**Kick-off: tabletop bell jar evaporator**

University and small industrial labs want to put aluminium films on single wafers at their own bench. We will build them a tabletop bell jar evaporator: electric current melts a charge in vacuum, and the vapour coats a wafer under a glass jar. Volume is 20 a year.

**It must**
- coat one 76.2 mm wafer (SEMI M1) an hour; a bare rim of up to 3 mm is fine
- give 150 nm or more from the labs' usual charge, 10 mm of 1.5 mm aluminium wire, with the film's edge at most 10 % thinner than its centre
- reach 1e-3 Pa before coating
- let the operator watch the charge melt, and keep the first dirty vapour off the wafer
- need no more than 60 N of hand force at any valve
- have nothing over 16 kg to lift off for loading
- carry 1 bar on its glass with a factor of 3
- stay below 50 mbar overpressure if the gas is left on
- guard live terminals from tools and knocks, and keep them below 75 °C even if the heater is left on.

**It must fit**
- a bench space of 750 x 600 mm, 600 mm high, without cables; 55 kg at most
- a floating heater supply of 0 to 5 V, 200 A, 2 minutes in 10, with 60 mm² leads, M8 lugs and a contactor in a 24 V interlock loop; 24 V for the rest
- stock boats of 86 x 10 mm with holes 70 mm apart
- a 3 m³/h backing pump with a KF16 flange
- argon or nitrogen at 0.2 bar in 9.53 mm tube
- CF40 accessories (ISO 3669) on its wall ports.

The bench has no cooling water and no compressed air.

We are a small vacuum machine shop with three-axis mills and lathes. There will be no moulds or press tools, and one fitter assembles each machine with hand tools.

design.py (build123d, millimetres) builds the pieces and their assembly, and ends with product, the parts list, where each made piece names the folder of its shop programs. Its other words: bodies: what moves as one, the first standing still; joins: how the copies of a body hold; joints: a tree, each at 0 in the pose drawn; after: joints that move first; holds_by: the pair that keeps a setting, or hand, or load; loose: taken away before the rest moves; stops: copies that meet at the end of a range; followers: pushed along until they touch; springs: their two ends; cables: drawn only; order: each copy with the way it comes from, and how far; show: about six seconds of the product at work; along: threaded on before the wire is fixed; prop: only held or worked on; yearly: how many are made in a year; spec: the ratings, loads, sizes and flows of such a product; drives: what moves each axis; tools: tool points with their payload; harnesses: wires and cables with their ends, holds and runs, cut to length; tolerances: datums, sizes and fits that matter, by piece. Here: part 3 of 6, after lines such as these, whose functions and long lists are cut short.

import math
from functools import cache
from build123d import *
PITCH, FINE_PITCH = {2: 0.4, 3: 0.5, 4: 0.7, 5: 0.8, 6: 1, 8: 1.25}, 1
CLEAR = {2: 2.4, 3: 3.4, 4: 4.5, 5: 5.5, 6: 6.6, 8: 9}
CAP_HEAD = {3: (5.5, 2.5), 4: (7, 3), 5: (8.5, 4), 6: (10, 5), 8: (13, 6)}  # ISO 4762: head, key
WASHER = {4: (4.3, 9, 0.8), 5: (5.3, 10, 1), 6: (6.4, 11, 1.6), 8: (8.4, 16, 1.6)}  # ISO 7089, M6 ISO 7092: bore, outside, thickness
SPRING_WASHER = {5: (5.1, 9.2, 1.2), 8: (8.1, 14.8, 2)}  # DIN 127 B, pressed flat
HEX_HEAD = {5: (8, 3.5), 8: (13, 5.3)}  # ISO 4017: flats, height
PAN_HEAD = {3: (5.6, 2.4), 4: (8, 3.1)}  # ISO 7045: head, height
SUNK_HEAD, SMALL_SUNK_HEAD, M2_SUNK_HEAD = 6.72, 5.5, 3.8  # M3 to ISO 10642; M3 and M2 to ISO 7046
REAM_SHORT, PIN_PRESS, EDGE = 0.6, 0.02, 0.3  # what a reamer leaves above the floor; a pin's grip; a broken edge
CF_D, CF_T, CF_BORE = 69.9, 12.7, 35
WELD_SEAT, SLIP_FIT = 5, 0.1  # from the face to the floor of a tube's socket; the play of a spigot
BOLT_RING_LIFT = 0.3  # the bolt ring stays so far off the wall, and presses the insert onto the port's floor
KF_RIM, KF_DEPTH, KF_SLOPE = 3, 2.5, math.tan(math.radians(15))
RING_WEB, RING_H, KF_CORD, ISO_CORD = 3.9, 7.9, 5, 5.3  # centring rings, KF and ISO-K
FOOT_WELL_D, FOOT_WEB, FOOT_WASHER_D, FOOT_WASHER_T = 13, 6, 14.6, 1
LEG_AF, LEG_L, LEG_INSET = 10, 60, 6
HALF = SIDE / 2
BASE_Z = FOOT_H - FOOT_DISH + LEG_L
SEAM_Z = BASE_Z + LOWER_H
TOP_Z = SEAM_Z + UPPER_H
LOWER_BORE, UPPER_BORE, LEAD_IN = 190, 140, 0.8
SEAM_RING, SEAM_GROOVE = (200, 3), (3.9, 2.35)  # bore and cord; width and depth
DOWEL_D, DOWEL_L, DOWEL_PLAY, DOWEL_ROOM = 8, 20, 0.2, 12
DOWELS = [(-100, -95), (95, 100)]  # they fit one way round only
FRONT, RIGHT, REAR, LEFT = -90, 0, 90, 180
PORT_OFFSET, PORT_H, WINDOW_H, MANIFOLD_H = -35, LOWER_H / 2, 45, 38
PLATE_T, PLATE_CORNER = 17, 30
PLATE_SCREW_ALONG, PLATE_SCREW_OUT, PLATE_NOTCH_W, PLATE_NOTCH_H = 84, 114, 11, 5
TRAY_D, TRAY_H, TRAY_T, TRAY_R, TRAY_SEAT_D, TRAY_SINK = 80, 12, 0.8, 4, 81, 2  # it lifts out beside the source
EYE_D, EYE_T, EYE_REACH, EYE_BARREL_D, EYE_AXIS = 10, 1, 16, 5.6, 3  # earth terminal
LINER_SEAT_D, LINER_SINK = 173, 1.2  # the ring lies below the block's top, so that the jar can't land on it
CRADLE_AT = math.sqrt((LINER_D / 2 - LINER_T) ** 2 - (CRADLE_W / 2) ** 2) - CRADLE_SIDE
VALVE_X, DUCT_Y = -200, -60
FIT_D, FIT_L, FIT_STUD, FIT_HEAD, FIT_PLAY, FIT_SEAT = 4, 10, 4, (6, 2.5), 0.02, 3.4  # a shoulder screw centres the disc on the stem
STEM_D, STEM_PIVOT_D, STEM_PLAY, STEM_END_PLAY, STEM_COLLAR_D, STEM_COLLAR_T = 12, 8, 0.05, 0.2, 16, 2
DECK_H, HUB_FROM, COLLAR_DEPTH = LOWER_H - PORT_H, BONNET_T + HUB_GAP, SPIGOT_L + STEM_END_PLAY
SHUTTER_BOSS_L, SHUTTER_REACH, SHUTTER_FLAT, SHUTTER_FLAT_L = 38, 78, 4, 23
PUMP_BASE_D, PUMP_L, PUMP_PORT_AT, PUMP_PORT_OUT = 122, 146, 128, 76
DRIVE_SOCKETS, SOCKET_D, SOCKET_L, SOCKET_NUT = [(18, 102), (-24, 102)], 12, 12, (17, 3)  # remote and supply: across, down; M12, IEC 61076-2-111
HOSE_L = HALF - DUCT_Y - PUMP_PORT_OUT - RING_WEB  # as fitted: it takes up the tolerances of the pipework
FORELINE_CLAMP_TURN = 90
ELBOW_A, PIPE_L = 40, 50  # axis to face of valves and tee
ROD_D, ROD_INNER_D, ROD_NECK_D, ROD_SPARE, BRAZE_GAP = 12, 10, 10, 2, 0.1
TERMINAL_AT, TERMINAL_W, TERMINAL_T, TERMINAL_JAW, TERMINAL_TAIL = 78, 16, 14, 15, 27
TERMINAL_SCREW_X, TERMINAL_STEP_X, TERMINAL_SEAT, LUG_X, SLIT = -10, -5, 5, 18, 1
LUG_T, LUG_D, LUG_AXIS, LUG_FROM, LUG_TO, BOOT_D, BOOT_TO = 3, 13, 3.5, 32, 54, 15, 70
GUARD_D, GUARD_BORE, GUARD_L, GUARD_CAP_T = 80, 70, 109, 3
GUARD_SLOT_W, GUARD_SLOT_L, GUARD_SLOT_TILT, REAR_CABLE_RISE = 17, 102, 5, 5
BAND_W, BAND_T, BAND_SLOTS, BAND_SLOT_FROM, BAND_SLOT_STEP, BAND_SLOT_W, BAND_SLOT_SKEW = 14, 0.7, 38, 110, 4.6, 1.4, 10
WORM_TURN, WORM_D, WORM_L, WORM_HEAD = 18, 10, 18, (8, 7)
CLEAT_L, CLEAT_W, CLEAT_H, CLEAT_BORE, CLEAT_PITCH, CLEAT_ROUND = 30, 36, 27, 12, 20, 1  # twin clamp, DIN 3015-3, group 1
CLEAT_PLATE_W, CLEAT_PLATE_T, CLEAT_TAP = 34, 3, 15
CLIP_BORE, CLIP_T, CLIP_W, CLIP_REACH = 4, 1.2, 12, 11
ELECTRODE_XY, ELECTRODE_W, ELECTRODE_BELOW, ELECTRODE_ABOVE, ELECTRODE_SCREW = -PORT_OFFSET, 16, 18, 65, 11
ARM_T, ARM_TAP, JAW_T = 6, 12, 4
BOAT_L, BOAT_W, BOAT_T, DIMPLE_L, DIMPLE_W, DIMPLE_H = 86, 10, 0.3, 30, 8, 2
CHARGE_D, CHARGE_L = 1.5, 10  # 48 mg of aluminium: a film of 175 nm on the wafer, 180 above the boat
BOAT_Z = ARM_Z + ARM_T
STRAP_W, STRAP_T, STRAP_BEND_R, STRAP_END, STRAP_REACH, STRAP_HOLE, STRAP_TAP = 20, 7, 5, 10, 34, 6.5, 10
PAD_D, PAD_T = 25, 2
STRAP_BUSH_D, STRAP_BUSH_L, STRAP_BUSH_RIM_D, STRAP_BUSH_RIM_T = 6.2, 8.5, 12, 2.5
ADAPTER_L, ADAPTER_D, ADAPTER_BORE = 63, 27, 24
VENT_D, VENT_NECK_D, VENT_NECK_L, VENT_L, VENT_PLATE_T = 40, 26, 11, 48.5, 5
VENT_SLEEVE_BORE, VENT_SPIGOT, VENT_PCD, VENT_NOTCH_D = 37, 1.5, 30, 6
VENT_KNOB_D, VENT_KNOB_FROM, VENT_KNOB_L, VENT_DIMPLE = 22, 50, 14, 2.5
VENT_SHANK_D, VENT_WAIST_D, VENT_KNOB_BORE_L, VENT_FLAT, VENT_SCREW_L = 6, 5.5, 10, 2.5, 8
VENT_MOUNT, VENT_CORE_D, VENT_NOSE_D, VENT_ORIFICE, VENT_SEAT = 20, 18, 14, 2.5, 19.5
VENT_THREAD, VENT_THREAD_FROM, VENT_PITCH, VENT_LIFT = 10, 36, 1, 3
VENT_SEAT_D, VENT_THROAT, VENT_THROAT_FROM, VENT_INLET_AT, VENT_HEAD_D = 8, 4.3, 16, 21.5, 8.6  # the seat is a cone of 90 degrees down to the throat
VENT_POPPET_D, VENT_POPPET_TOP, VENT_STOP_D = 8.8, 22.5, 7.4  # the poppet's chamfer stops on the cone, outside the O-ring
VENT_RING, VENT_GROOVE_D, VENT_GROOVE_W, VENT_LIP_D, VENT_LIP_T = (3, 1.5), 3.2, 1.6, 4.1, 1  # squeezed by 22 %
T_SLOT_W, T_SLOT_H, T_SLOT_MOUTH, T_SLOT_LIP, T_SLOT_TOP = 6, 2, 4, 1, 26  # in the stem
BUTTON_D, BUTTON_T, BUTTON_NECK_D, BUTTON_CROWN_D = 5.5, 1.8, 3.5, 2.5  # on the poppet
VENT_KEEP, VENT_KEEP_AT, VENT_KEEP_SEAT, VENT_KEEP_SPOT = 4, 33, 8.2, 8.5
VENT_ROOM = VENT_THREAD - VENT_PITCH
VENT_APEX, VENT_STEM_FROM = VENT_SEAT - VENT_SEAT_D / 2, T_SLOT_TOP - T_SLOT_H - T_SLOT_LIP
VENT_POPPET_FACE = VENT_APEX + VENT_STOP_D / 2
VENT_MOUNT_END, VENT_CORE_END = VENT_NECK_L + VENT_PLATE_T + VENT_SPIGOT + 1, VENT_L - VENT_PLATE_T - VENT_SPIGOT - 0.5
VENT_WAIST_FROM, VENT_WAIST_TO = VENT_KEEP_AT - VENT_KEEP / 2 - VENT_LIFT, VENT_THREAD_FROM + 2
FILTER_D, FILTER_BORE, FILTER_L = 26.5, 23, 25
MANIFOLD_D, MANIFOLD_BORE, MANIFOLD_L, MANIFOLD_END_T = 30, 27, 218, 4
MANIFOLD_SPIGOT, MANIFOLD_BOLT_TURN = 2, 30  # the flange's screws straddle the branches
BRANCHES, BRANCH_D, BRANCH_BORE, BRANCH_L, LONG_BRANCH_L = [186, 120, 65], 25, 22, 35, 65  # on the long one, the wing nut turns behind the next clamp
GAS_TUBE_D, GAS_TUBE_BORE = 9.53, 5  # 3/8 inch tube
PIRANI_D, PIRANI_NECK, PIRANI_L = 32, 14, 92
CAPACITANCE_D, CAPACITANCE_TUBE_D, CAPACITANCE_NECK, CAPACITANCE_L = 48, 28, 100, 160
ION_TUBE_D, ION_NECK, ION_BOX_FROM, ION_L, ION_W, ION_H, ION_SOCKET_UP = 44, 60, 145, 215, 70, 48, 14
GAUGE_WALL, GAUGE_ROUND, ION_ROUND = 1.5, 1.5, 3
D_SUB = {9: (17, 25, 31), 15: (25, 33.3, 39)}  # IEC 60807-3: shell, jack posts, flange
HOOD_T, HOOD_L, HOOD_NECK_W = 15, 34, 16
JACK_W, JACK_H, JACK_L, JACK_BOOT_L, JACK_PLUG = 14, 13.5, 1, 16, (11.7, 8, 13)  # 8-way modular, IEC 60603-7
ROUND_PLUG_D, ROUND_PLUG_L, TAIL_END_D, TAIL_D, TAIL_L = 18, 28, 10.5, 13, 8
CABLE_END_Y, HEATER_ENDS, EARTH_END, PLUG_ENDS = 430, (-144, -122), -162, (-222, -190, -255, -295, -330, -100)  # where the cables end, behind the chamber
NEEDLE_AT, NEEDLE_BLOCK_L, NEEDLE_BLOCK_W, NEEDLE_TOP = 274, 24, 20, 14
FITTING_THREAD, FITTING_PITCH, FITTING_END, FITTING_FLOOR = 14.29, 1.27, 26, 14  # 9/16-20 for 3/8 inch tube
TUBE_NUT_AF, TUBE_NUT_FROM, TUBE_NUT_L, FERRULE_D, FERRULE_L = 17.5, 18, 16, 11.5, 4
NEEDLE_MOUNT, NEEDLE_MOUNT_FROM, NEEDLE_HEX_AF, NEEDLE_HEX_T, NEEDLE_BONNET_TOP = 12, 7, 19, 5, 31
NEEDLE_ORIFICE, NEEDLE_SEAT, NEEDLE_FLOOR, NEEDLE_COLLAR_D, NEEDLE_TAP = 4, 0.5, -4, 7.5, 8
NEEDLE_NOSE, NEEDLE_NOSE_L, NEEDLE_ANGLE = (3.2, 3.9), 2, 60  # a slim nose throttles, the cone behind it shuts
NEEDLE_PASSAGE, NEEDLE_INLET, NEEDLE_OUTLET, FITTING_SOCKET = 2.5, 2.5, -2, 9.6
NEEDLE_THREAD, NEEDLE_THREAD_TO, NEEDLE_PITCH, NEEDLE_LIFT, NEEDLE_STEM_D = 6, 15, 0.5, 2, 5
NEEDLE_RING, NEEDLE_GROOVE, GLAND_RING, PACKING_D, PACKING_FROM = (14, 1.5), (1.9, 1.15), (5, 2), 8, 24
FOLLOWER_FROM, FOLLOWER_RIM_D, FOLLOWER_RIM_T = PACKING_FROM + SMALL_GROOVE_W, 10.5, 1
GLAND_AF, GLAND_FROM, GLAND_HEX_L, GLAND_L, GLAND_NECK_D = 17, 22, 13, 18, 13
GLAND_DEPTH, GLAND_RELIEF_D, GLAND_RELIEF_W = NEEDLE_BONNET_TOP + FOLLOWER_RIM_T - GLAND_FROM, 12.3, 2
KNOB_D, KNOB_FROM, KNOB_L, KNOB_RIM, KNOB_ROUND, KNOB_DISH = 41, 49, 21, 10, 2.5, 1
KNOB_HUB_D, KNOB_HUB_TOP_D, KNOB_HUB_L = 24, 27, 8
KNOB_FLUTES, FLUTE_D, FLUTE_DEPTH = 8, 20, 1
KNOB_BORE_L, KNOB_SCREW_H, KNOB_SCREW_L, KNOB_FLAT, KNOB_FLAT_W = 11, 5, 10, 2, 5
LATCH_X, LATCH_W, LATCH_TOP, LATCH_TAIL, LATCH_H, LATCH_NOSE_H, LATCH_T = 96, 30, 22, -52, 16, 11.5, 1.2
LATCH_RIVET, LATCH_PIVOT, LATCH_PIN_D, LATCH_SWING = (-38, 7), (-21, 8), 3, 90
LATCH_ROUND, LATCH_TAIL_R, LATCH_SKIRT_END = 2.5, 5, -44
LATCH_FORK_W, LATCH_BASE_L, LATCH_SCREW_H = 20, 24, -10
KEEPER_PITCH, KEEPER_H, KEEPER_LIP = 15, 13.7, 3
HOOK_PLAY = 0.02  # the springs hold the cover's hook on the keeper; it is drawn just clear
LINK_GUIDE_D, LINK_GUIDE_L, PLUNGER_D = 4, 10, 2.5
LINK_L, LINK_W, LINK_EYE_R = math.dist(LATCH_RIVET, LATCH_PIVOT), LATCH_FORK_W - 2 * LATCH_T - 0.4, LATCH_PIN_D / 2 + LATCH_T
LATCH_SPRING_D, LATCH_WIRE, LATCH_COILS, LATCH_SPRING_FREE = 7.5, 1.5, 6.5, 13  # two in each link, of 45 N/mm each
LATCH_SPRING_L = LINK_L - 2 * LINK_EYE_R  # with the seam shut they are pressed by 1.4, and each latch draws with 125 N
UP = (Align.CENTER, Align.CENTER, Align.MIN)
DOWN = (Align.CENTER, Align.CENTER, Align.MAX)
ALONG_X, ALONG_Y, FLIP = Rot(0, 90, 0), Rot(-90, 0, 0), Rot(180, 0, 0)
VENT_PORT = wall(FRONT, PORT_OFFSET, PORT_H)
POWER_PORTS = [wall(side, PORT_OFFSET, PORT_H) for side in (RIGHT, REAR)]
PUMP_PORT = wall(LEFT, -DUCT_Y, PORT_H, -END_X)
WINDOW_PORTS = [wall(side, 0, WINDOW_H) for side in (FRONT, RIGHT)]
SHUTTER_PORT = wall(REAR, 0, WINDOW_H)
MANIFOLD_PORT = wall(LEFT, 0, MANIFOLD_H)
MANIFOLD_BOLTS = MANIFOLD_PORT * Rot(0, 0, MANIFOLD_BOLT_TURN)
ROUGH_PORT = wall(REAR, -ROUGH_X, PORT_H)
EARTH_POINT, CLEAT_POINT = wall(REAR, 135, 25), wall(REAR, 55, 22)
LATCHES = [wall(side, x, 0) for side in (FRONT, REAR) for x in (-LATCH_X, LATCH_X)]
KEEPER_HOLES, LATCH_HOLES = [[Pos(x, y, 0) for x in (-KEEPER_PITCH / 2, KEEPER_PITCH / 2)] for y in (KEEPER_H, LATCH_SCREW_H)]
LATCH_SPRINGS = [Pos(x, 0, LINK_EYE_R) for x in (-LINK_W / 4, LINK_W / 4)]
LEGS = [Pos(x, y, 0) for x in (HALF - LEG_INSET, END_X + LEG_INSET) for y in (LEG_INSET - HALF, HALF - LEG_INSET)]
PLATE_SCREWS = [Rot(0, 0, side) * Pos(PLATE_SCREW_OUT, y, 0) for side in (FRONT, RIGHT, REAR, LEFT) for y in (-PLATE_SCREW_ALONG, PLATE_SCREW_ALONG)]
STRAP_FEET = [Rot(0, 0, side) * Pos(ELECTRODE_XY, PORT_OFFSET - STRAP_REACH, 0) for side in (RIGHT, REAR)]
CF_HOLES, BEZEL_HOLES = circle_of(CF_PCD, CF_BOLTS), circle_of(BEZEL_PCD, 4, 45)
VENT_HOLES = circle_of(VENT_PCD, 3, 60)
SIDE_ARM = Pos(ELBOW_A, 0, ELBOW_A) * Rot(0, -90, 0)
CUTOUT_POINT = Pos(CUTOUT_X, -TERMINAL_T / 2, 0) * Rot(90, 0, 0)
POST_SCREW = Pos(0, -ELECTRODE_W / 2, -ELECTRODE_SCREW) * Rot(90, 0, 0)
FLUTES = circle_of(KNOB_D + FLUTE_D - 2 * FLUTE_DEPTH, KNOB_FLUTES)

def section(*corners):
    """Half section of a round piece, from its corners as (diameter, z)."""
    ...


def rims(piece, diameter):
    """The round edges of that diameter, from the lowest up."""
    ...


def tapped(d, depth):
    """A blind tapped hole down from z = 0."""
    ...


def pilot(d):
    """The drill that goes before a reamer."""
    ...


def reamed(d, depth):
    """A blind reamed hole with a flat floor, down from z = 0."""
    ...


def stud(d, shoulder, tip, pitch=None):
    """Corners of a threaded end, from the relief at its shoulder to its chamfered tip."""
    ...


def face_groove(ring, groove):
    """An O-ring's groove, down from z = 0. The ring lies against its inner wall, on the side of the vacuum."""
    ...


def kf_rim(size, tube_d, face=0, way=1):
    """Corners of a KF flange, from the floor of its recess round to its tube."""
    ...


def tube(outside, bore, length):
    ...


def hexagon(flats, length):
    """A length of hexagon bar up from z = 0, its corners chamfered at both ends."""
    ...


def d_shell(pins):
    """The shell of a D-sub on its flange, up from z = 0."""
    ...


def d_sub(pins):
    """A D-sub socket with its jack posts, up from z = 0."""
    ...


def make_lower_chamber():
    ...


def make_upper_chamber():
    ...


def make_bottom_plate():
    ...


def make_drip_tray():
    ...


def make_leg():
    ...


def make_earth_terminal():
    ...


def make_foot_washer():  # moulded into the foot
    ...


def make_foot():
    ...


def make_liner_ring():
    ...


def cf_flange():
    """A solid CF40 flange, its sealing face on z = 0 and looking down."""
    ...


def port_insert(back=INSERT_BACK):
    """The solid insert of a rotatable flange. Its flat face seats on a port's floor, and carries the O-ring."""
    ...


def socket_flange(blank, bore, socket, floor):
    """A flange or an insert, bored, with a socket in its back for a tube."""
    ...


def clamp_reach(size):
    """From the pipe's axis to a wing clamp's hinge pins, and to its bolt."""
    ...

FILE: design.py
def make_lead_clamp_plate():
    with BuildPart() as plate:
        Box(CLEAT_L, CLEAT_PLATE_W, CLEAT_PLATE_T, align=UP)
        Hole(CLEAR[6] / 2)
    return plate.part


def make_cable_clip():  # its origin lies under its screw, and the cable runs along y
    with BuildPart() as clip:
        with BuildSketch(Plane.XZ):
            with Locations((-CLIP_REACH, 0)):
                Rectangle(CLIP_REACH + CLIP_W / 2, 2 * CLIP_T, align=Align.MIN)
            with Locations((-CLIP_REACH, CLIP_BORE / 2 + CLIP_T)):
                Circle(CLIP_BORE / 2 + CLIP_T)
                Circle(CLIP_BORE / 2, mode=Mode.SUBTRACT)
        extrude(amount=CLIP_W / 2, both=True)
        Hole(CLEAR[6] / 2)
    return clip.part


def make_cable_lug():  # in the terminal block's frame
    with BuildPart() as lug:
        with BuildSketch(Plane.XZ.offset(-TERMINAL_T / 2)):
            with Locations((LUG_X, 0)):
                Circle(TERMINAL_W / 2)
                Rectangle(LUG_FROM - LUG_X - 1, TERMINAL_W, align=(Align.MIN, Align.CENTER))
                Circle(WASHER[8][0] / 2, mode=Mode.SUBTRACT)
        extrude(amount=-LUG_T)
        with Locations(Pos(TERMINAL_TAIL + 1, LUG_AXIS, 0) * ALONG_X):
            Cylinder(LUG_D / 2, LUG_TO - TERMINAL_TAIL - 1, align=UP)
    return lug.part


def make_lug_sleeve():
    return tube(BOOT_D, LUG_D, BOOT_TO - LUG_FROM)


def make_guard_tube():
    with BuildPart() as guard:
        add(tube(GUARD_D, GUARD_BORE, GUARD_L))
        with BuildSketch(Plane.YZ):  # one slot passes the lead, the other, at the rear, the cut-out's cable; both let the band close the tube
            SlotOverall(2 * GUARD_SLOT_L, GUARD_SLOT_W, rotation=90)
        extrude(amount=GUARD_D, both=True, mode=Mode.SUBTRACT)
    return guard.part


def make_guard_cap():
    with BuildPart() as cap:
        Cylinder(GUARD_D / 2, GUARD_CAP_T, align=UP)
    return cap.part


@cache
def make_guard_band():
    with BuildPart() as band:
        add(tube(GUARD_D + 2 * BAND_T, GUARD_D, BAND_W))
        with Locations((0, 0, BAND_W / 2)):
            with PolarLocations(GUARD_D / 2, BAND_SLOTS, BAND_SLOT_FROM, BAND_SLOTS * BAND_SLOT_STEP):
                Box(4 * BAND_T, BAND_SLOT_W, BAND_W / 2, rotation=(BAND_SLOT_SKEW, 0, 0), mode=Mode.SUBTRACT)
            with Locations(Rot(0, 0, WORM_TURN) * Pos((GUARD_D + BAND_T + WORM_D) / 2, 0, 0) * ALONG_Y):  # worm and housing
                Cylinder(WORM_D / 2 - SLIP_FIT, WORM_L)
                Box(WORM_D / 2, BAND_W, WORM_L - 2, align=(Align.MAX, Align.CENTER, Align.CENTER))
                with Locations((0, 0, WORM_L / 2)):
                    add(hexagon(*WORM_HEAD))
    return band.part


def make_electrode_post():  # the rod runs along x
    with BuildPart() as post:
        with Locations((0, 0, -ELECTRODE_BELOW)):
            Box(ELECTRODE_W, ELECTRODE_W, ELECTRODE_BELOW + ELECTRODE_ABOVE, align=UP)
        with Locations(ALONG_X):
            Hole(ROD_INNER_D / 2)
        Box(ELECTRODE_W, SLIT, ELECTRODE_BELOW, align=DOWN, mode=Mode.SUBTRACT)
        with Locations(POST_SCREW):
            CounterBoreHole(2.5, CLEAR[5] / 2, ELECTRODE_W / 2)  # M5
        with Locations((0, 0, ELECTRODE_ABOVE)):
            add(tapped(5, ARM_TAP), mode=Mode.SUBTRACT)
    return post.part


@cache
def make_heat_strap():  # in the post's frame; a braid with pressed ends, drawn solid
    top, back, foot = STRAP_END - ELECTRODE_SCREW, -(ELECTRODE_W + STRAP_T) / 2, PAD_T + STRAP_T / 2 - PORT_H
    with BuildPart() as strap:
        with BuildLine(Plane.YZ) as braid:
            FilletPolyline((back, top), (back, foot), (-STRAP_REACH - STRAP_END, foot), radius=STRAP_BEND_R + STRAP_T / 2)
        with BuildSketch(Plane.XY.offset(top)), Locations((0, back)):
            Rectangle(STRAP_W, STRAP_T)
        sweep(path=braid.line)
        with Locations(POST_SCREW, Pos(0, -STRAP_REACH, foot)):
            Hole(STRAP_HOLE / 2)
    return strap.part


def make_strap_pad():  # it passes heat, but no current
    return tube(PAD_D, STRAP_HOLE, PAD_T)


def make_strap_bush():  # it keeps the screw off the live strap
    with BuildPart() as bush:
        Cylinder(STRAP_BUSH_RIM_D / 2, STRAP_BUSH_RIM_T, align=UP)
        Cylinder(STRAP_BUSH_D / 2, STRAP_BUSH_L, align=DOWN)
        Hole(WASHER[4][0] / 2)
    return bush.part


def make_electrode_arm():  # its origin lies under the boat's tab
    with BuildPart() as arm:
        with Locations((ELECTRODE_XY / 2, 0)):
            Box(ELECTRODE_XY + ELECTRODE_W, ELECTRODE_W, ARM_T, align=UP)
        Hole(2)  # M4
        with Locations((ELECTRODE_XY, 0)):
            Hole(CLEAR[5] / 2)
    return arm.part


def make_boat_clamp():
    with BuildPart() as plate:
        with BuildSketch():
            RectangleRounded(ELECTRODE_W, ELECTRODE_W, 1.5)
        extrude(amount=JAW_T)
        Hole(CLEAR[4] / 2)
    return plate.part


def make_boat():
    with BuildPart() as boat:
        Box(BOAT_W, BOAT_L, BOAT_T, align=UP)
        with BuildSketch():
            SlotOverall(DIMPLE_L, DIMPLE_W, rotation=90)
        extrude(amount=-DIMPLE_H, taper=30)
        with BuildSketch(Plane.XY.offset(BOAT_T)):
            SlotOverall(DIMPLE_L - BOAT_T, DIMPLE_W - BOAT_T, rotation=90)
        extrude(amount=-DIMPLE_H, taper=30, mode=Mode.SUBTRACT)
        with GridLocations(0, 2 * ELECTRODE_XY, 1, 2):
            Hole(CLEAR[4] / 2)
    return boat.part


def make_charge():
    with BuildPart() as charge:
        Cylinder(CHARGE_D / 2, CHARGE_L)
    return charge.part


# Vent valve


def make_vent_flange():
    return socket_flange(port_insert(), ADAPTER_BORE, ADAPTER_D + SLIP_FIT, WELD_SEAT)


def make_vent_adapter():
    with BuildPart() as adapter:
        revolve(section((ADAPTER_BORE, ADAPTER_L - KF_DEPTH), *kf_rim(25, ADAPTER_D, ADAPTER_L, -1), (ADAPTER_D, WELD_SEAT), (ADAPTER_BORE, WELD_SEAT)), Axis.Z)
        chamfer(rims(adapter, ADAPTER_D)[0], EDGE)
    return adapter.part


def make_vent_body():
    nose = VENT_NOSE_D - SLIP_FIT
    outside = [(VENT_NECK_D, VENT_NECK_L), *stud(VENT_MOUNT, VENT_NECK_L, VENT_MOUNT_END, FINE_PITCH), (VENT_CORE_D, VENT_MOUNT_END), (VENT_CORE_D, VENT_CORE_END), (nose, VENT_CORE_END), (nose, VENT_L)]
    inside = [(VENT_THREAD, VENT_L), (VENT_THREAD, VENT_THREAD_FROM), (VENT_ROOM, VENT_THREAD_FROM), (VENT_ROOM, VENT_SEAT)]
    throat = [(VENT_SEAT_D, VENT_SEAT), (VENT_THROAT, VENT_APEX + VENT_THROAT / 2), (VENT_THROAT, VENT_THROAT_FROM), (VENT_ORIFICE, VENT_THROAT_FROM), (VENT_ORIFICE, KF_DEPTH)]
    with BuildPart() as body:
        revolve(section(*kf_rim(25, VENT_NECK_D), *outside, *inside, *throat), Axis.Z)
        chamfer(rims(body, nose)[-1], EDGE)
        with Locations(Pos(0, 0, VENT_INLET_AT) * ALONG_X):  # air comes in from the filter
            Hole(VENT_ORIFICE / 2)
        with Locations(Pos(0, 0, VENT_KEEP_AT) * ALONG_X):
            Cylinder(VENT_KEEP / 2, VENT_CORE_D, align=UP, mode=Mode.SUBTRACT)  # M4
            with Locations((0, 0, VENT_KEEP_SEAT)):
                Cylinder(VENT_KEEP_SPOT / 2, VENT_CORE_D, align=UP, mode=Mode.SUBTRACT)
    return body.part


def make_vent_poppet():  # it carries the O-ring behind a lip, and stands still on the seat while the stem turns on its button
    groove, under = VENT_POPPET_FACE - VENT_GROOVE_W, T_SLOT_TOP - BUTTON_T
    nose = [(0, groove - VENT_LIP_T), (VENT_LIP_D, groove - VENT_LIP_T), (VENT_LIP_D, groove), (VENT_GROOVE_D, groove), (VENT_GROOVE_D, VENT_POPPET_FACE)]
    guide = [(VENT_STOP_D, VENT_POPPET_FACE), (VENT_POPPET_D, VENT_APEX + VENT_POPPET_D / 2), (VENT_POPPET_D, VENT_POPPET_TOP)]
    button = [(BUTTON_NECK_D, VENT_POPPET_TOP), (BUTTON_NECK_D, under), (BUTTON_D, under), (BUTTON_D, T_SLOT_TOP - EDGE), (BUTTON_CROWN_D, T_SLOT_TOP), (0, T_SLOT_TOP)]
    with BuildPart() as poppet:
        revolve(section(*nose, *guide, *button), Axis.Z)
        chamfer(rims(poppet, VENT_LIP_D)[0], VENT_LIP_T / 2)
    return poppet.part


def make_vent_stem():
    shank, top = VENT_SHANK_D - STEM_PLAY, VENT_KNOB_FROM + VENT_KNOB_BORE_L - 1
    head = [(0, VENT_STEM_FROM), (VENT_HEAD_D, VENT_STEM_FROM), (VENT_HEAD_D, VENT_WAIST_FROM), (VENT_WAIST_D, VENT_WAIST_FROM), (VENT_WAIST_D, VENT_WAIST_TO)]
    with BuildPart() as stem:
        revolve(section(*head, (VENT_THREAD, VENT_WAIST_TO), (VENT_THREAD, VENT_KNOB_FROM), (shank, VENT_KNOB_FROM), (shank, top), (0, top)), Axis.Z)
        chamfer([*rims(stem, VENT_THREAD), rims(stem, shank)[-1]], (VENT_THREAD - VENT_HEAD_D) / 2)
        chamfer(rims(stem, VENT_HEAD_D)[0], EDGE)
        with Locations((0, 0, T_SLOT_TOP)):  # the poppet hangs in this T-slot
            Box(VENT_THREAD, T_SLOT_W, T_SLOT_H, align=DOWN, mode=Mode.SUBTRACT)
            Box(VENT_THREAD, T_SLOT_MOUTH, T_SLOT_H + T_SLOT_LIP, align=DOWN, mode=Mode.SUBTRACT)
        with Locations((0, -VENT_FLAT, VENT_KNOB_FROM + KNOB_SCREW_H)):
            Box(VENT_SHANK_D, VENT_SHANK_D, KNOB_FLAT_W, align=(Align.CENTER, Align.MAX, Align.CENTER), mode=Mode.SUBTRACT)
    return stem.part


def make_vent_knob():
    with BuildPart() as knob:
        revolve(section((0, 0), (VENT_KNOB_D, 0), (VENT_KNOB_D, VENT_KNOB_L), (VENT_DIMPLE, VENT_KNOB_L), (0, VENT_KNOB_L - VENT_DIMPLE / 2)), Axis.Z)
        chamfer(rims(knob, VENT_KNOB_D), 1)
        with Locations(FLIP):
            add(reamed(VENT_SHANK_D, VENT_KNOB_BORE_L), mode=Mode.SUBTRACT)
        with Locations(Pos(0, 0, KNOB_SCREW_H) * ALONG_Y):
            Cylinder(2, VENT_KNOB_D, align=DOWN, mode=Mode.SUBTRACT)  # M4
    return knob.part


def vent_plate(bore):
    """An end plate of the filter's housing: its outer face on z = 0, its spigot up."""
    with BuildPart() as plate:
        Cylinder(VENT_D / 2, VENT_PLATE_T, align=UP)
        fillet(rims(plate, VENT_D)[0], 1)
        Cylinder((VENT_SLEEVE_BORE - SLIP_FIT) / 2, VENT_PLATE_T + VENT_SPIGOT, align=UP)
        chamfer(rims(plate, VENT_SLEEVE_BORE - SLIP_FIT)[-1], EDGE)
        Hole(bore / 2)
    return plate.part


def make_vent_rear_plate():
    with BuildPart() as plate:
        add(vent_plate(VENT_MOUNT))  # M20 x 1
        with Locations(*VENT_HOLES):
            Hole(1.5)  # M3
    return plate.part


def make_vent_front_plate():
    with BuildPart() as plate:
        with Locations(FLIP):
            add(vent_plate(VENT_NOSE_D))
        with Locations(*VENT_HOLES):
            CounterSinkHole(CLEAR[3] / 2, SMALL_SUNK_HEAD / 2, counter_sink_angle=90)
        with Locations((0, VENT_D / 2)):  # air inlet
            Hole(VENT_NOTCH_D / 2)
    return plate.part


def make_vent_sleeve():
    with BuildPart() as sleeve:
        add(tube(VENT_D, VENT_SLEEVE_BORE, VENT_L - VENT_NECK_L - 2 * VENT_PLATE_T))
        chamfer(rims(sleeve, VENT_SLEEVE_BORE), EDGE)
    return sleeve.part


def make_vent_filter():
    return tube(FILTER_D, FILTER_BORE, FILTER_L)


# Manifold and gauges


def make_manifold_flange():
    return socket_flange(cf_flange(), MANIFOLD_BORE, MANIFOLD_D + SLIP_FIT, WELD_SEAT)

def make_manifold_tube():
    with BuildPart() as pipe:
        add(tube(MANIFOLD_D, MANIFOLD_BORE, MANIFOLD_L - WELD_SEAT))
        chamfer(rims(pipe, MANIFOLD_D)[0], EDGE)
        with Locations(*[Pos(0, 0, at - WELD_SEAT) * ALONG_X for at in BRANCHES]):
            Cylinder(BRANCH_BORE / 2, MANIFOLD_D, align=DOWN, mode=Mode.SUBTRACT)
    return pipe.part


def branch_stub(length):
    """A KF25 stub, coped to the manifold, on whose axis its origin lies."""
    with BuildPart() as branch:
        revolve(section((BRANCH_BORE, length - KF_DEPTH), *kf_rim(25, BRANCH_D, length, -1), (BRANCH_D, 0), (BRANCH_BORE, 0)), Axis.Z)
        with Locations(ALONG_X):
            Hole(MANIFOLD_D / 2)
    return branch.part


def make_manifold_branch():
    return branch_stub(BRANCH_L)


def make_manifold_long_branch():
    return branch_stub(LONG_BRANCH_L)


def make_manifold_end():
    with BuildPart() as end:
        Cylinder(MANIFOLD_D / 2, MANIFOLD_END_T, align=UP)
        fillet(rims(end, MANIFOLD_D)[-1], 2.5)
        Cylinder(MANIFOLD_BORE / 2 - 2 * SLIP_FIT, MANIFOLD_SPIGOT, align=DOWN)
        Cylinder(GAS_TUBE_D / 2, NEEDLE_AT - FITTING_FLOOR - MANIFOLD_L, align=UP)
        chamfer(rims(end, GAS_TUBE_D)[-1], EDGE)
        Hole(GAS_TUBE_BORE / 2)
    return end.part


def gauge_tube(neck_d, neck_l, cell_d, length):
    """A gauge's sensor tube, shut at its far end, on a KF25 flange."""
    with BuildPart() as cell:
        revolve(section((0, KF_DEPTH), *kf_rim(25, neck_d), (neck_d, neck_l), (cell_d, neck_l + 1), (cell_d, length), (0, length)), Axis.Z)
        Cylinder(neck_d / 2 - GAUGE_WALL, length - GAUGE_WALL, align=UP, mode=Mode.SUBTRACT)
    return cell.part


def gauge_head(diameter, start, end):
    with BuildPart() as head:
        with Locations((0, 0, start)):
            Cylinder(diameter / 2, end - start, align=UP)
        fillet(rims(head, diameter), GAUGE_ROUND)
    return head.part


def make_pirani_tube():
    return gauge_tube(BRANCH_D, PIRANI_NECK, PIRANI_D, PIRANI_L - PIRANI_NECK)


def make_pirani_head():
    with BuildPart() as head:
        add(gauge_head(PIRANI_D, PIRANI_L - PIRANI_NECK, PIRANI_L))
        with Locations((0, 0, PIRANI_L)):
            Box(JACK_W, JACK_H, JACK_L, align=DOWN, mode=Mode.SUBTRACT)
    return head.part


def make_capacitance_tube():
    return gauge_tube(BRANCH_D, PIRANI_NECK, CAPACITANCE_TUBE_D, CAPACITANCE_NECK)


def make_capacitance_head():
    with BuildPart() as head:
        add(gauge_head(CAPACITANCE_D, CAPACITANCE_NECK, CAPACITANCE_L))
        with Locations((0, 0, CAPACITANCE_L)):
            add(d_sub(9))
    return head.part


def make_ion_tube():
    return gauge_tube(BRANCH_D, ION_NECK, ION_TUBE_D, ION_BOX_FROM)


def make_ion_head():
    with BuildPart() as head:
        with BuildSketch(Plane.XY.offset(ION_BOX_FROM)):
            RectangleRounded(ION_W, ION_H, ION_ROUND)
        extrude(amount=ION_L - ION_BOX_FROM)
        with Locations((0, ION_SOCKET_UP, ION_L)):
            add(d_sub(15))
    return head.part


# Needle valve: it fills the chamber with dry gas once the main valve is shut. The run lies along x with the chamber at +x, the stem along z


def make_needle_body():
    socket = [(FERRULE_D, FITTING_END), (FITTING_SOCKET, FITTING_END - FERRULE_L), (FITTING_SOCKET, FITTING_FLOOR), (0, FITTING_FLOOR)]
    end = section((0, NEEDLE_BLOCK_L / 2), *stud(FITTING_THREAD, NEEDLE_BLOCK_L / 2, FITTING_END, FITTING_PITCH), *socket)
    with BuildPart() as body:
        with Locations((0, 0, NEEDLE_TOP)):
            Box(NEEDLE_BLOCK_L, NEEDLE_BLOCK_W, NEEDLE_TOP + NEEDLE_BLOCK_W / 2, align=DOWN)
        for way in (-90, 90):
            revolve(Rot(0, way, 0) * end, Axis.X)
        with Locations((0, 0, NEEDLE_TOP)):
            CounterBoreHole((NEEDLE_MOUNT - FINE_PITCH) / 2, NEEDLE_MOUNT / 2, NEEDLE_TAP, NEEDLE_TOP - NEEDLE_SEAT)  # M12 x 1
            CounterBoreHole(pilot(NEEDLE_ORIFICE) / 2, NEEDLE_ORIFICE / 2, NEEDLE_TOP - NEEDLE_FLOOR - REAM_SHORT, NEEDLE_TOP - NEEDLE_FLOOR)
            add(face_groove(NEEDLE_RING, NEEDLE_GROOVE), mode=Mode.SUBTRACT)
        with Locations(Pos(0, 0, NEEDLE_INLET) * ALONG_X):  # inlet, above the seat
            Cylinder(NEEDLE_PASSAGE / 2, FITTING_END, align=DOWN, mode=Mode.SUBTRACT)
        with Locations(Pos(0, 0, NEEDLE_OUTLET) * ALONG_X):  # outlet, below it
            Cylinder(NEEDLE_PASSAGE / 2, FITTING_END, align=UP, mode=Mode.SUBTRACT)
    return body.part


def make_needle_bonnet():
    lower, upper = stud(NEEDLE_MOUNT, NEEDLE_TOP, NEEDLE_MOUNT_FROM, FINE_PITCH), stud(NEEDLE_MOUNT, NEEDLE_TOP + NEEDLE_HEX_T, NEEDLE_BONNET_TOP, FINE_PITCH)
    with BuildPart() as bonnet:
        revolve(section((0, NEEDLE_MOUNT_FROM), *reversed(lower), *upper, (0, NEEDLE_BONNET_TOP)), Axis.Z)
        with Locations((0, 0, NEEDLE_TOP)):
            add(hexagon(NEEDLE_HEX_AF, NEEDLE_HEX_T))
        with Locations((0, 0, NEEDLE_BONNET_TOP)):
            CounterBoreHole((NEEDLE_THREAD - NEEDLE_PITCH) / 2, PACKING_D / 2, NEEDLE_BONNET_TOP - PACKING_FROM)
        chamfer(rims(bonnet, PACKING_D)[-1], EDGE)
        Cylinder(NEEDLE_THREAD / 2, NEEDLE_THREAD_TO + 2 * NEEDLE_LIFT, align=UP, mode=Mode.SUBTRACT)  # M6 x 0.5
    return bonnet.part


def make_needle_stem():
    collar, top, shaft = NEEDLE_MOUNT_FROM - NEEDLE_LIFT, KNOB_FROM + KNOB_BORE_L, NEEDLE_STEM_D - STEM_PLAY
    tip, flare = NEEDLE_SEAT - NEEDLE_NOSE_L, 2 * math.tan(math.radians(NEEDLE_ANGLE / 2))
    cone = [(d, NEEDLE_SEAT + (d - NEEDLE_ORIFICE) / flare) for d in (NEEDLE_NOSE[1], NEEDLE_COLLAR_D)]
    needle = [(0, tip), (NEEDLE_NOSE[0], tip), *cone, (NEEDLE_COLLAR_D, collar)]
    with BuildPart() as stem:
        revolve(section(*needle, *stud(NEEDLE_THREAD, collar, NEEDLE_THREAD_TO, NEEDLE_PITCH)[:-1], (shaft, NEEDLE_THREAD_TO), (shaft, top), (0, top)), Axis.Z)
        chamfer(rims(stem, shaft)[-1], EDGE)
        with Locations((0, -KNOB_FLAT, KNOB_FROM + KNOB_SCREW_H)):
            Box(NEEDLE_STEM_D, NEEDLE_STEM_D, KNOB_FLAT_W, align=(Align.CENTER, Align.MAX, Align.CENTER), mode=Mode.SUBTRACT)
    return stem.part


def make_packing_follower():  # guides the stem and closes its O-ring's groove; the gland nut clamps its rim
    spigot = PACKING_D - SLIP_FIT
    with BuildPart() as follower:
        Cylinder(FOLLOWER_RIM_D / 2, FOLLOWER_RIM_T, align=UP)
        Cylinder(spigot / 2, NEEDLE_BONNET_TOP - FOLLOWER_FROM, align=DOWN)
        chamfer(rims(follower, spigot)[0], EDGE)
        Hole((NEEDLE_STEM_D + SLIP_FIT) / 2)
    return follower.part


def make_gland_nut():
    with BuildPart() as nut:
        add(hexagon(GLAND_AF, GLAND_HEX_L))
        Cylinder(GLAND_NECK_D / 2, GLAND_L, align=UP)
        chamfer(rims(nut, GLAND_NECK_D)[-1], LEAD_IN)
        with Locations(FLIP):
            CounterBoreHole(CLEAR[5] / 2, NEEDLE_MOUNT / 2, GLAND_DEPTH)  # M12 x 1
        with Locations((0, 0, GLAND_DEPTH)):
            Cylinder(GLAND_RELIEF_D / 2, GLAND_RELIEF_W, align=DOWN, mode=Mode.SUBTRACT)
    return nut.part


def make_needle_knob():
    hub = [(0, 0), (KNOB_HUB_D, 0), (KNOB_HUB_TOP_D, KNOB_HUB_L)]
    dish = [(KNOB_HUB_D + 2 * KNOB_DISH, KNOB_L), (KNOB_HUB_D, KNOB_L - KNOB_DISH), (0, KNOB_L - KNOB_DISH)]
    with BuildPart() as knob:
        revolve(section(*hub, (KNOB_D, KNOB_L - KNOB_RIM), (KNOB_D, KNOB_L), *dish), Axis.Z)
        fillet(rims(knob, KNOB_D), KNOB_ROUND)
        with Locations(*FLUTES):
            Hole(FLUTE_D / 2)
        with Locations(FLIP):
            add(reamed(NEEDLE_STEM_D, KNOB_BORE_L), mode=Mode.SUBTRACT)
        with Locations(Pos(0, 0, KNOB_SCREW_H) * ALONG_Y):
            Cylinder(2, KNOB_D, align=DOWN, mode=Mode.SUBTRACT)  # M4
    return knob.part


def make_tube_nut():
    with BuildPart() as nut:
        add(hexagon(TUBE_NUT_AF, TUBE_NUT_L - 3))
        Cylinder(TUBE_NUT_AF / 2 - 1, TUBE_NUT_L, align=UP)
        with Locations(FLIP):
            CounterBoreHole(GAS_TUBE_D / 2 + 0.1, FITTING_THREAD / 2, FITTING_END + FERRULE_L - TUBE_NUT_FROM)
    return nut.part


def make_ferrule():  # front and back ferrule as one
    with BuildPart() as ferrule:
        revolve(section((GAS_TUBE_D, -FERRULE_L), (FITTING_SOCKET, -FERRULE_L), (FERRULE_D, 0), (FERRULE_D, FERRULE_L), (GAS_TUBE_D, FERRULE_L)), Axis.Z)
    return ferrule.part


# Latches


@cache
def make_latch_base():
    y, z = LATCH_PIVOT
    with BuildPart() as base:
        with Locations((0, -1)):
            Box(LATCH_W, LATCH_BASE_L, LATCH_T, align=(Align.CENTER, Align.MAX, Align.MIN))
        with Locations((0, y)), GridLocations(LATCH_FORK_W - LATCH_T, 0, 2, 1):
            Box(LATCH_T, 7, z + 3, align=UP)
        with Locations(Pos(0, y, z) * ALONG_X):
            Cylinder(LATCH_PIN_D / 2, LATCH_FORK_W)
        with Locations(*LATCH_HOLES):
            Hole(CLEAR[3] / 2)
    return base.part


def link_half(guide):
    """An eye on the origin, with the springs' seat and two guides along z."""
    with BuildPart() as half:
        Box(LINK_W, LATCH_SPRING_D, LINK_EYE_R, align=UP)
        with Locations(ALONG_X):
            Cylinder(LINK_EYE_R, LINK_W)
            Hole(LATCH_PIN_D / 2 + 0.05)
        with Locations(*LATCH_SPRINGS):
            add(guide)
    return half.part


@cache
def make_latch_link():
    return link_half(tube(LINK_GUIDE_D, PLUNGER_D + SLIP_FIT, LINK_GUIDE_L))


@cache
def make_latch_plunger():  # its pins slide in the link, and the springs push it, with the cover, away from the keeper
    return link_half(make_pin(PLUNGER_D, LINK_GUIDE_L))


@cache
def make_latch_spring():  # as fitted, with its ends ground
    with BuildPart() as spring:
        with BuildLine() as coil:
            Helix(LATCH_SPRING_L / LATCH_COILS, LATCH_SPRING_L, (LATCH_SPRING_D - LATCH_WIRE) / 2)
        with BuildSketch(Plane(coil.line @ 0, z_dir=coil.line % 0)):
            Circle(LATCH_WIRE / 2)
        sweep(path=coil.line, is_frenet=True)
        Box(2 * LATCH_SPRING_D, 2 * LATCH_SPRING_D, LATCH_SPRING_L, align=UP, mode=Mode.INTERSECT)
    return spring.part


@cache
def make_latch_cover():
    skirt, inner = LATCH_T + 0.1, LATCH_W - 2 * LATCH_T
    with BuildPart() as cover:
        with BuildSketch(Plane.YZ):
            Polygon((LATCH_TAIL, LATCH_H), (LATCH_TAIL, LATCH_H - LATCH_TAIL_R), (LATCH_SKIRT_END, skirt), (LATCH_TOP, skirt), (LATCH_TOP, LATCH_NOSE_H), (0, LATCH_H), align=None)
        extrude(amount=LATCH_W / 2, both=True)
        fillet(cover.edges().filter_by(lambda e: e.center().Z > skirt + 1 and e.center().Y > LATCH_SKIRT_END), LATCH_ROUND)
        with BuildSketch(), Locations((0, LATCH_TAIL)):  # the tail is a rounded tongue
            Rectangle(2 * LATCH_W, 2 * LATCH_TAIL_R)
            RectangleRounded(LATCH_W, LATCH_W, LATCH_TAIL_R, align=(Align.CENTER, Align.MIN), mode=Mode.SUBTRACT)
        extrude(amount=2 * LATCH_H, mode=Mode.SUBTRACT)
        with BuildSketch(Plane.YZ):  # hollow, with a lip that hooks under the keeper
            nose = LATCH_TOP - LATCH_T
            Polygon((LATCH_TAIL, LATCH_H - LATCH_T), (LATCH_TAIL, 0), (nose - LATCH_T, 0), (nose - LATCH_T, KEEPER_LIP), (nose, KEEPER_LIP), (nose, LATCH_NOSE_H - LATCH_T), (0, LATCH_H - LATCH_T), align=None)
        extrude(amount=inner / 2, both=True, mode=Mode.SUBTRACT)
        with Locations(Pos(0, *LATCH_RIVET) * ALONG_X):
            Cylinder(LATCH_PIN_D / 2, LATCH_W + 1.5)
    return cover.part


@cache
def make_latch_keeper():
    tip, heel, top = LATCH_TOP - LATCH_T - HOOK_PLAY, KEEPER_H + 3.2, KEEPER_LIP + 0.4 + LATCH_T
    with BuildPart() as keeper:
        with BuildSketch(Plane.YZ):
            Polygon((KEEPER_H - 5, 0), (heel + LATCH_T, 0), (heel + LATCH_T, top - LATCH_T), (tip, top - LATCH_T), (tip, top), (heel, top), (heel, LATCH_T), (KEEPER_H - 5, LATCH_T), align=None)
        extrude(amount=KEEPER_PITCH / 2 + 4, both=True)
        with Locations(*KEEPER_HOLES):
            Hole(CLEAR[3] / 2)
    return keeper.part


# Plugs: the cable comes in at z = 0


def bend_relief():
    with BuildPart() as tail:
        Cone(TAIL_END_D / 2, TAIL_D / 2, TAIL_L, align=UP)
    return tail.part


@cache
def make_d_sub_plug(pins):
    front, neck = D_SUB[pins][2] / 2, HOOD_NECK_W / 2
    with BuildPart() as plug:
        add(bend_relief())
        with BuildSketch(Plane.XZ):
            with Locations((0, TAIL_L)):
                Polygon((0, 0), (neck, 0), (front, HOOD_L / 2), (front, HOOD_L), (0, HOOD_L), align=None)
            mirror(about=Plane.YZ)
        extrude(amount=HOOD_T / 2, both=True)
        with Locations((0, 0, TAIL_L + HOOD_L)):
            add(d_shell(pins))
    return plug.part


def make_round_plug():
    with BuildPart() as plug:
        add(bend_relief())
        with Locations((0, 0, TAIL_L)):
            Cylinder(ROUND_PLUG_D / 2, ROUND_PLUG_L, align=UP)
            Cylinder(SOCKET_D / 2, ROUND_PLUG_L + SOCKET_L, align=UP)
        chamfer(rims(plug, ROUND_PLUG_D), LEAD_IN)
    return plug.part


def make_modular_plug():
    with BuildPart() as plug:
        add(bend_relief())
        with Locations((0, 0, TAIL_L)):
            Box(JACK_W, JACK_H, JACK_BOOT_L, align=UP)
        with Locations((0, 0, TAIL_L + JACK_BOOT_L)):
            Box(*JACK_PLUG, align=UP)
    return plug.part


# Standard parts


def hex_prism(flats, top, depth):
    with BuildPart() as prism:
        with BuildSketch(Plane.XY.offset(top)):
            RegularPolygon(flats / 2, 6, major_radius=False)
        extrude(amount=-depth)
    return prism.part


def cross_recess(top, span=3):
    with BuildPart() as recess:
        with BuildSketch(Plane.XY.offset(top)):
            Rectangle(span, 0.7)
            Rectangle(0.7, span)
        extrude(amount=-1)
    return recess.part


@cache
def make_cap_screw(d, length, vented=False):
    head, key = CAP_HEAD[d]
    with BuildPart() as screw:
        Cylinder(head / 2, d, align=UP)
        Cylinder(d / 2, length, align=DOWN)
        chamfer([rims(screw, head)[-1], rims(screw, d)[0]], d / 10)
        add(hex_prism(key, d, 0.55 * d), mode=Mode.SUBTRACT)
        if vented:
            Hole(d / 8)
    return screw.part


@cache
def make_hexagon_screw(d, length):
    with BuildPart() as screw:
        add(hexagon(*HEX_HEAD[d]))
        Cylinder(d / 2, length, align=DOWN)
        chamfer(rims(screw, d)[0], PITCH[d] / 2)
    return screw.part


@cache
def make_countersunk_screw(head, length, cross=False, vented=False, d=3):
    with BuildPart() as screw:
        revolve(section((0, 0), (head, 0), (d, (d - head) / 2), (d, -length), (0, -length)), Axis.Z)
        chamfer(rims(screw, d)[0], d / 10)
        add(cross_recess(0, d) if cross else hex_prism(2, 0, 1.3), mode=Mode.SUBTRACT)
        if vented:
            Hole(0.4)
    return screw.part


def make_centring_screw():  # a vented shoulder screw
    head, height = FIT_HEAD
    with BuildPart() as screw:
        Cylinder(head / 2, height, align=UP)
        Cylinder((FIT_D - FIT_PLAY) / 2, FIT_L, align=DOWN)
        Cylinder(1.5, FIT_L + FIT_STUD, align=DOWN)  # M3
        chamfer([rims(screw, head)[-1], rims(screw, 3)[0]], EDGE)
        add(hex_prism(2, height, 1.5), mode=Mode.SUBTRACT)
        Hole(0.4)
    return screw.part


@cache
def make_pan_screw(d, length):
    head, height = PAN_HEAD[d]
    with BuildPart() as screw:
        Cylinder(head / 2, height, align=UP)
        fillet(rims(screw, head)[-1], height / 2)
        Cylinder(d / 2, length, align=DOWN)
        add(cross_recess(height), mode=Mode.SUBTRACT)
    return screw.part


def make_set_screw(d, length):
    with BuildPart() as screw:
        Cylinder(d / 2, length, align=DOWN)
        chamfer(rims(screw, d)[0], PITCH[d] / 2)
        add(hex_prism(d / 2, 0, 0.6 * d), mode=Mode.SUBTRACT)
    return screw.part


@cache
def make_washer(d):
    bore, outside, thickness = WASHER[d]
    return tube(outside, bore, thickness)


@cache
def make_spring_washer(d):
    bore, outside, thickness = SPRING_WASHER[d]
    with BuildPart() as washer:
        add(tube(outside, bore, thickness))
        with Locations((outside / 2, 0, thickness / 2)):
            Box(outside / 2, thickness / 4, outside, rotation=(30, 0, 0), mode=Mode.SUBTRACT)
    return washer.part


def make_pin(d, length):
    with BuildPart() as pin:
        Cylinder(d / 2, length, align=UP)
        chamfer(rims(pin, d), d / 10)
    return pin.part


@cache
def make_o_ring(bore, cord):  # round as bought, though its groove squeezes it by about a quarter
    with BuildPart() as ring:
        Torus((bore + cord) / 2, cord / 2)
    return ring.part


# Places in the machine
LOWER, UPPER, TOP = Pos(0, 0, BASE_Z), Pos(0, 0, SEAM_Z), Pos(0, 0, TOP_Z)
ADAPTER, INLET, EARTH = LOWER * VENT_PORT, LOWER * PUMP_PORT, LOWER * EARTH_POINT
FEEDS = [LOWER * port for port in POWER_PORTS]
WINDOWS = [UPPER * port for port in WINDOW_PORTS]
CRADLES = [at * Pos(0, 0, CRADLE_AT - HALF) for at in WINDOWS]
SHUTTER, MANIFOLD = UPPER * SHUTTER_PORT, UPPER * MANIFOLD_PORT
SPLIT_JOINTS = [*FEEDS, ADAPTER, *WINDOWS]
FIXED_JOINTS = [SHUTTER, UPPER * MANIFOLD_BOLTS]  # these must not turn, and have plain CF40 flanges
CF_JOINTS = [*SPLIT_JOINTS, *FIXED_JOINTS]
BOLT_RINGS = [at * Pos(0, 0, BOLT_RING_LIFT) for at in SPLIT_JOINTS]
FLANGE_SCREWS = [at * hole * Pos(0, 0, CF_T) for at in (*BOLT_RINGS, *FIXED_JOINTS) for hole in CF_HOLES]
VALVE, DECK, HUB = [Pos(VALVE_X, DUCT_Y, z) for z in (BASE_Z + PORT_H, SEAM_Z, SEAM_Z + HUB_FROM)]
BONNETS = [DECK, SHUTTER * Pos(0, 0, SHUTTER_BOSS_L)]
PUMP = INLET * Pos(0, 0, RING_WEB)
FORELINE = PUMP * Pos(-PUMP_PORT_OUT - RING_WEB / 2, 0, PUMP_PORT_AT) * Rot(0, -90, 0) * Rot(0, 0, FORELINE_CLAMP_TURN)
ROUGH = LOWER * ROUGH_PORT
FORELINE_VALVE, ROUGHING_VALVE = ANGLE_VALVES = [FORELINE * Pos(0, 0, HOSE_L + 1.5 * RING_WEB) * Rot(0, 0, FORELINE_CLAMP_TURN), ROUGH * Pos(0, 0, RING_WEB)]
TEE, PIPE = [valve * SIDE_ARM * FLIP * Pos(0, 0, RING_WEB) for valve in ANGLE_VALVES]
KF16_JOINTS = [FORELINE, *[at * Pos(0, 0, -RING_WEB / 2) * Rot(0, 0, 90) for at in (FORELINE_VALVE, TEE, TEE * Pos(0, 0, 2 * ELBOW_A + RING_WEB), ROUGHING_VALVE * SIDE_ARM)]]
KF16_RINGS = [*KF16_JOINTS, ROUGH * Pos(0, 0, RING_WEB / 2)]
VENT = ADAPTER * Pos(0, 0, ADAPTER_L + RING_WEB)
BRANCH_ROOTS = [MANIFOLD * Pos(0, 0, at) * Rot(0, -90, 0) for at in BRANCHES]
PIRANI, CAPACITANCE, ION = GAUGES = [root * Pos(0, 0, length + RING_WEB) for root, length in zip(BRANCH_ROOTS, (BRANCH_L, BRANCH_L, LONG_BRANCH_L))]
KF25_JOINTS = [VENT * Pos(0, 0, -RING_WEB / 2), *[gauge * Pos(0, 0, -RING_WEB / 2) * FLIP for gauge in GAUGES]]
CLAMPS = [*[(joint, clamp_reach(25)) for joint in KF25_JOINTS], *[(joint, clamp_reach(16)) for joint in KF16_JOINTS]]
NEEDLE = MANIFOLD * Pos(0, 0, NEEDLE_AT) * ALONG_X
FITTINGS = [NEEDLE * Rot(0, way, 0) for way in (90, -90)]
TERMINALS = [FEEDS[0] * Pos(0, 0, TERMINAL_AT), FEEDS[1] * Pos(0, 0, TERMINAL_AT) * Rot(0, 0, -REAR_CABLE_RISE) * Rot(0, 180, 0)]
LUG_SEATS = [at * Pos(LUG_X, TERMINAL_T / 2 + LUG_T, 0) * ALONG_Y for at in TERMINALS]
GUARDS = [FEEDS[0], FEEDS[1] * Rot(0, 0, -REAR_CABLE_RISE - 2 * GUARD_SLOT_TILT)]
ELECTRODES = [Rot(0, 0, side) * Pos(ELECTRODE_XY, PORT_OFFSET, BASE_Z + PORT_H) for side in (RIGHT, REAR)]
STRAP_SEATS = [LOWER * at * Pos(0, 0, PAD_T + STRAP_T) for at in STRAP_FEET]
CUTOUT, CLEAT = TERMINALS[1] * CUTOUT_POINT, LOWER * CLEAT_POINT
CLIP = CLEAT * Pos(0, 0, CLEAT_H + CLEAT_PLATE_T)
TABS = [Pos(0, y, BOAT_Z) for y in (-ELECTRODE_XY, ELECTRODE_XY)]
CATCHES = [UPPER * latch for latch in LATCHES]
LUGS = [*TERMINALS, *[Pos(x, CABLE_END_Y, BOOT_D / 2) * Rot(0, 0, -90) * Rot(90, 0, 0) * Pos(-LUG_TO, -LUG_AXIS, 0) for x in HEATER_ENDS]]
EYES = [EARTH, Pos(EARTH_END, CABLE_END_Y + EYE_REACH, 0)]
SUPPLY_PLUG, REMOTE_PLUG, ION_PLUG, CAPACITANCE_PLUG, PIRANI_PLUG, CUTOUT_PLUG = [
    Pos(x, CABLE_END_Y, t / 2) * ALONG_Y for x, t in zip(PLUG_ENDS, (ROUND_PLUG_D, HOOD_T, HOOD_T, HOOD_T, JACK_H, ROUND_PLUG_D))]

if __name__ == "__main__":
    assembly = Compound(children=[
        LOWER * make_lower_chamber(),  # Lower chamber-1
        *[Pos(0, 0, BASE_Z - LEG_L) * at * make_leg() for at in LEGS],  # Leg
        *[at * make_foot() for at in LEGS],  # Foot
        *[at * make_foot_washer() for at in LEGS],  # Foot washer
        *[Pos(0, 0, BASE_Z - LEG_L - FOOT_WEB) * at * FLIP * make_cap_screw(6, 16) for at in LEGS],  # Foot screw
        *[Pos(*at, SEAM_Z - DOWEL_L / 2) * make_pin(DOWEL_D, DOWEL_L) for at in DOWELS],  # Dowel
        Pos(0, 0, BASE_Z - SEAM_GROOVE[1] / 2) * make_o_ring(*SEAM_RING),  # Bottom O-ring-1
        Pos(0, 0, BASE_Z - PLATE_T) * make_bottom_plate(),  # Bottom plate-1
        *[Pos(0, 0, BASE_Z - PLATE_T + PLATE_NOTCH_H) * at * FLIP * make_cap_screw(5, 20) for at in PLATE_SCREWS],  # Plate screw
        Pos(0, 0, BASE_Z - TRAY_SINK) * make_drip_tray(),  # Drip tray-1
        *[at * make_earth_terminal() for at in EYES],  # Earth terminal
        EARTH * Pos(0, 0, EYE_T) * make_washer(5),  # Earth washer-1
        EARTH * Pos(0, 0, EYE_T + WASHER[5][2]) * make_spring_washer(5),  # Earth spring washer-1
        EARTH * Pos(0, 0, EYE_T + WASHER[5][2] + SPRING_WASHER[5][2]) * make_cap_screw(5, 12),  # Earth screw-1
        Pos(0, 0, SEAM_Z - SEAM_GROOVE[1] / 2) * make_o_ring(*SEAM_RING),  # Seam O-ring-1
        UPPER * make_upper_chamber(),  # Upper chamber-1
        Pos(0, 0, TOP_Z - LINER_SINK) * make_liner_ring(),  # Liner ring-1
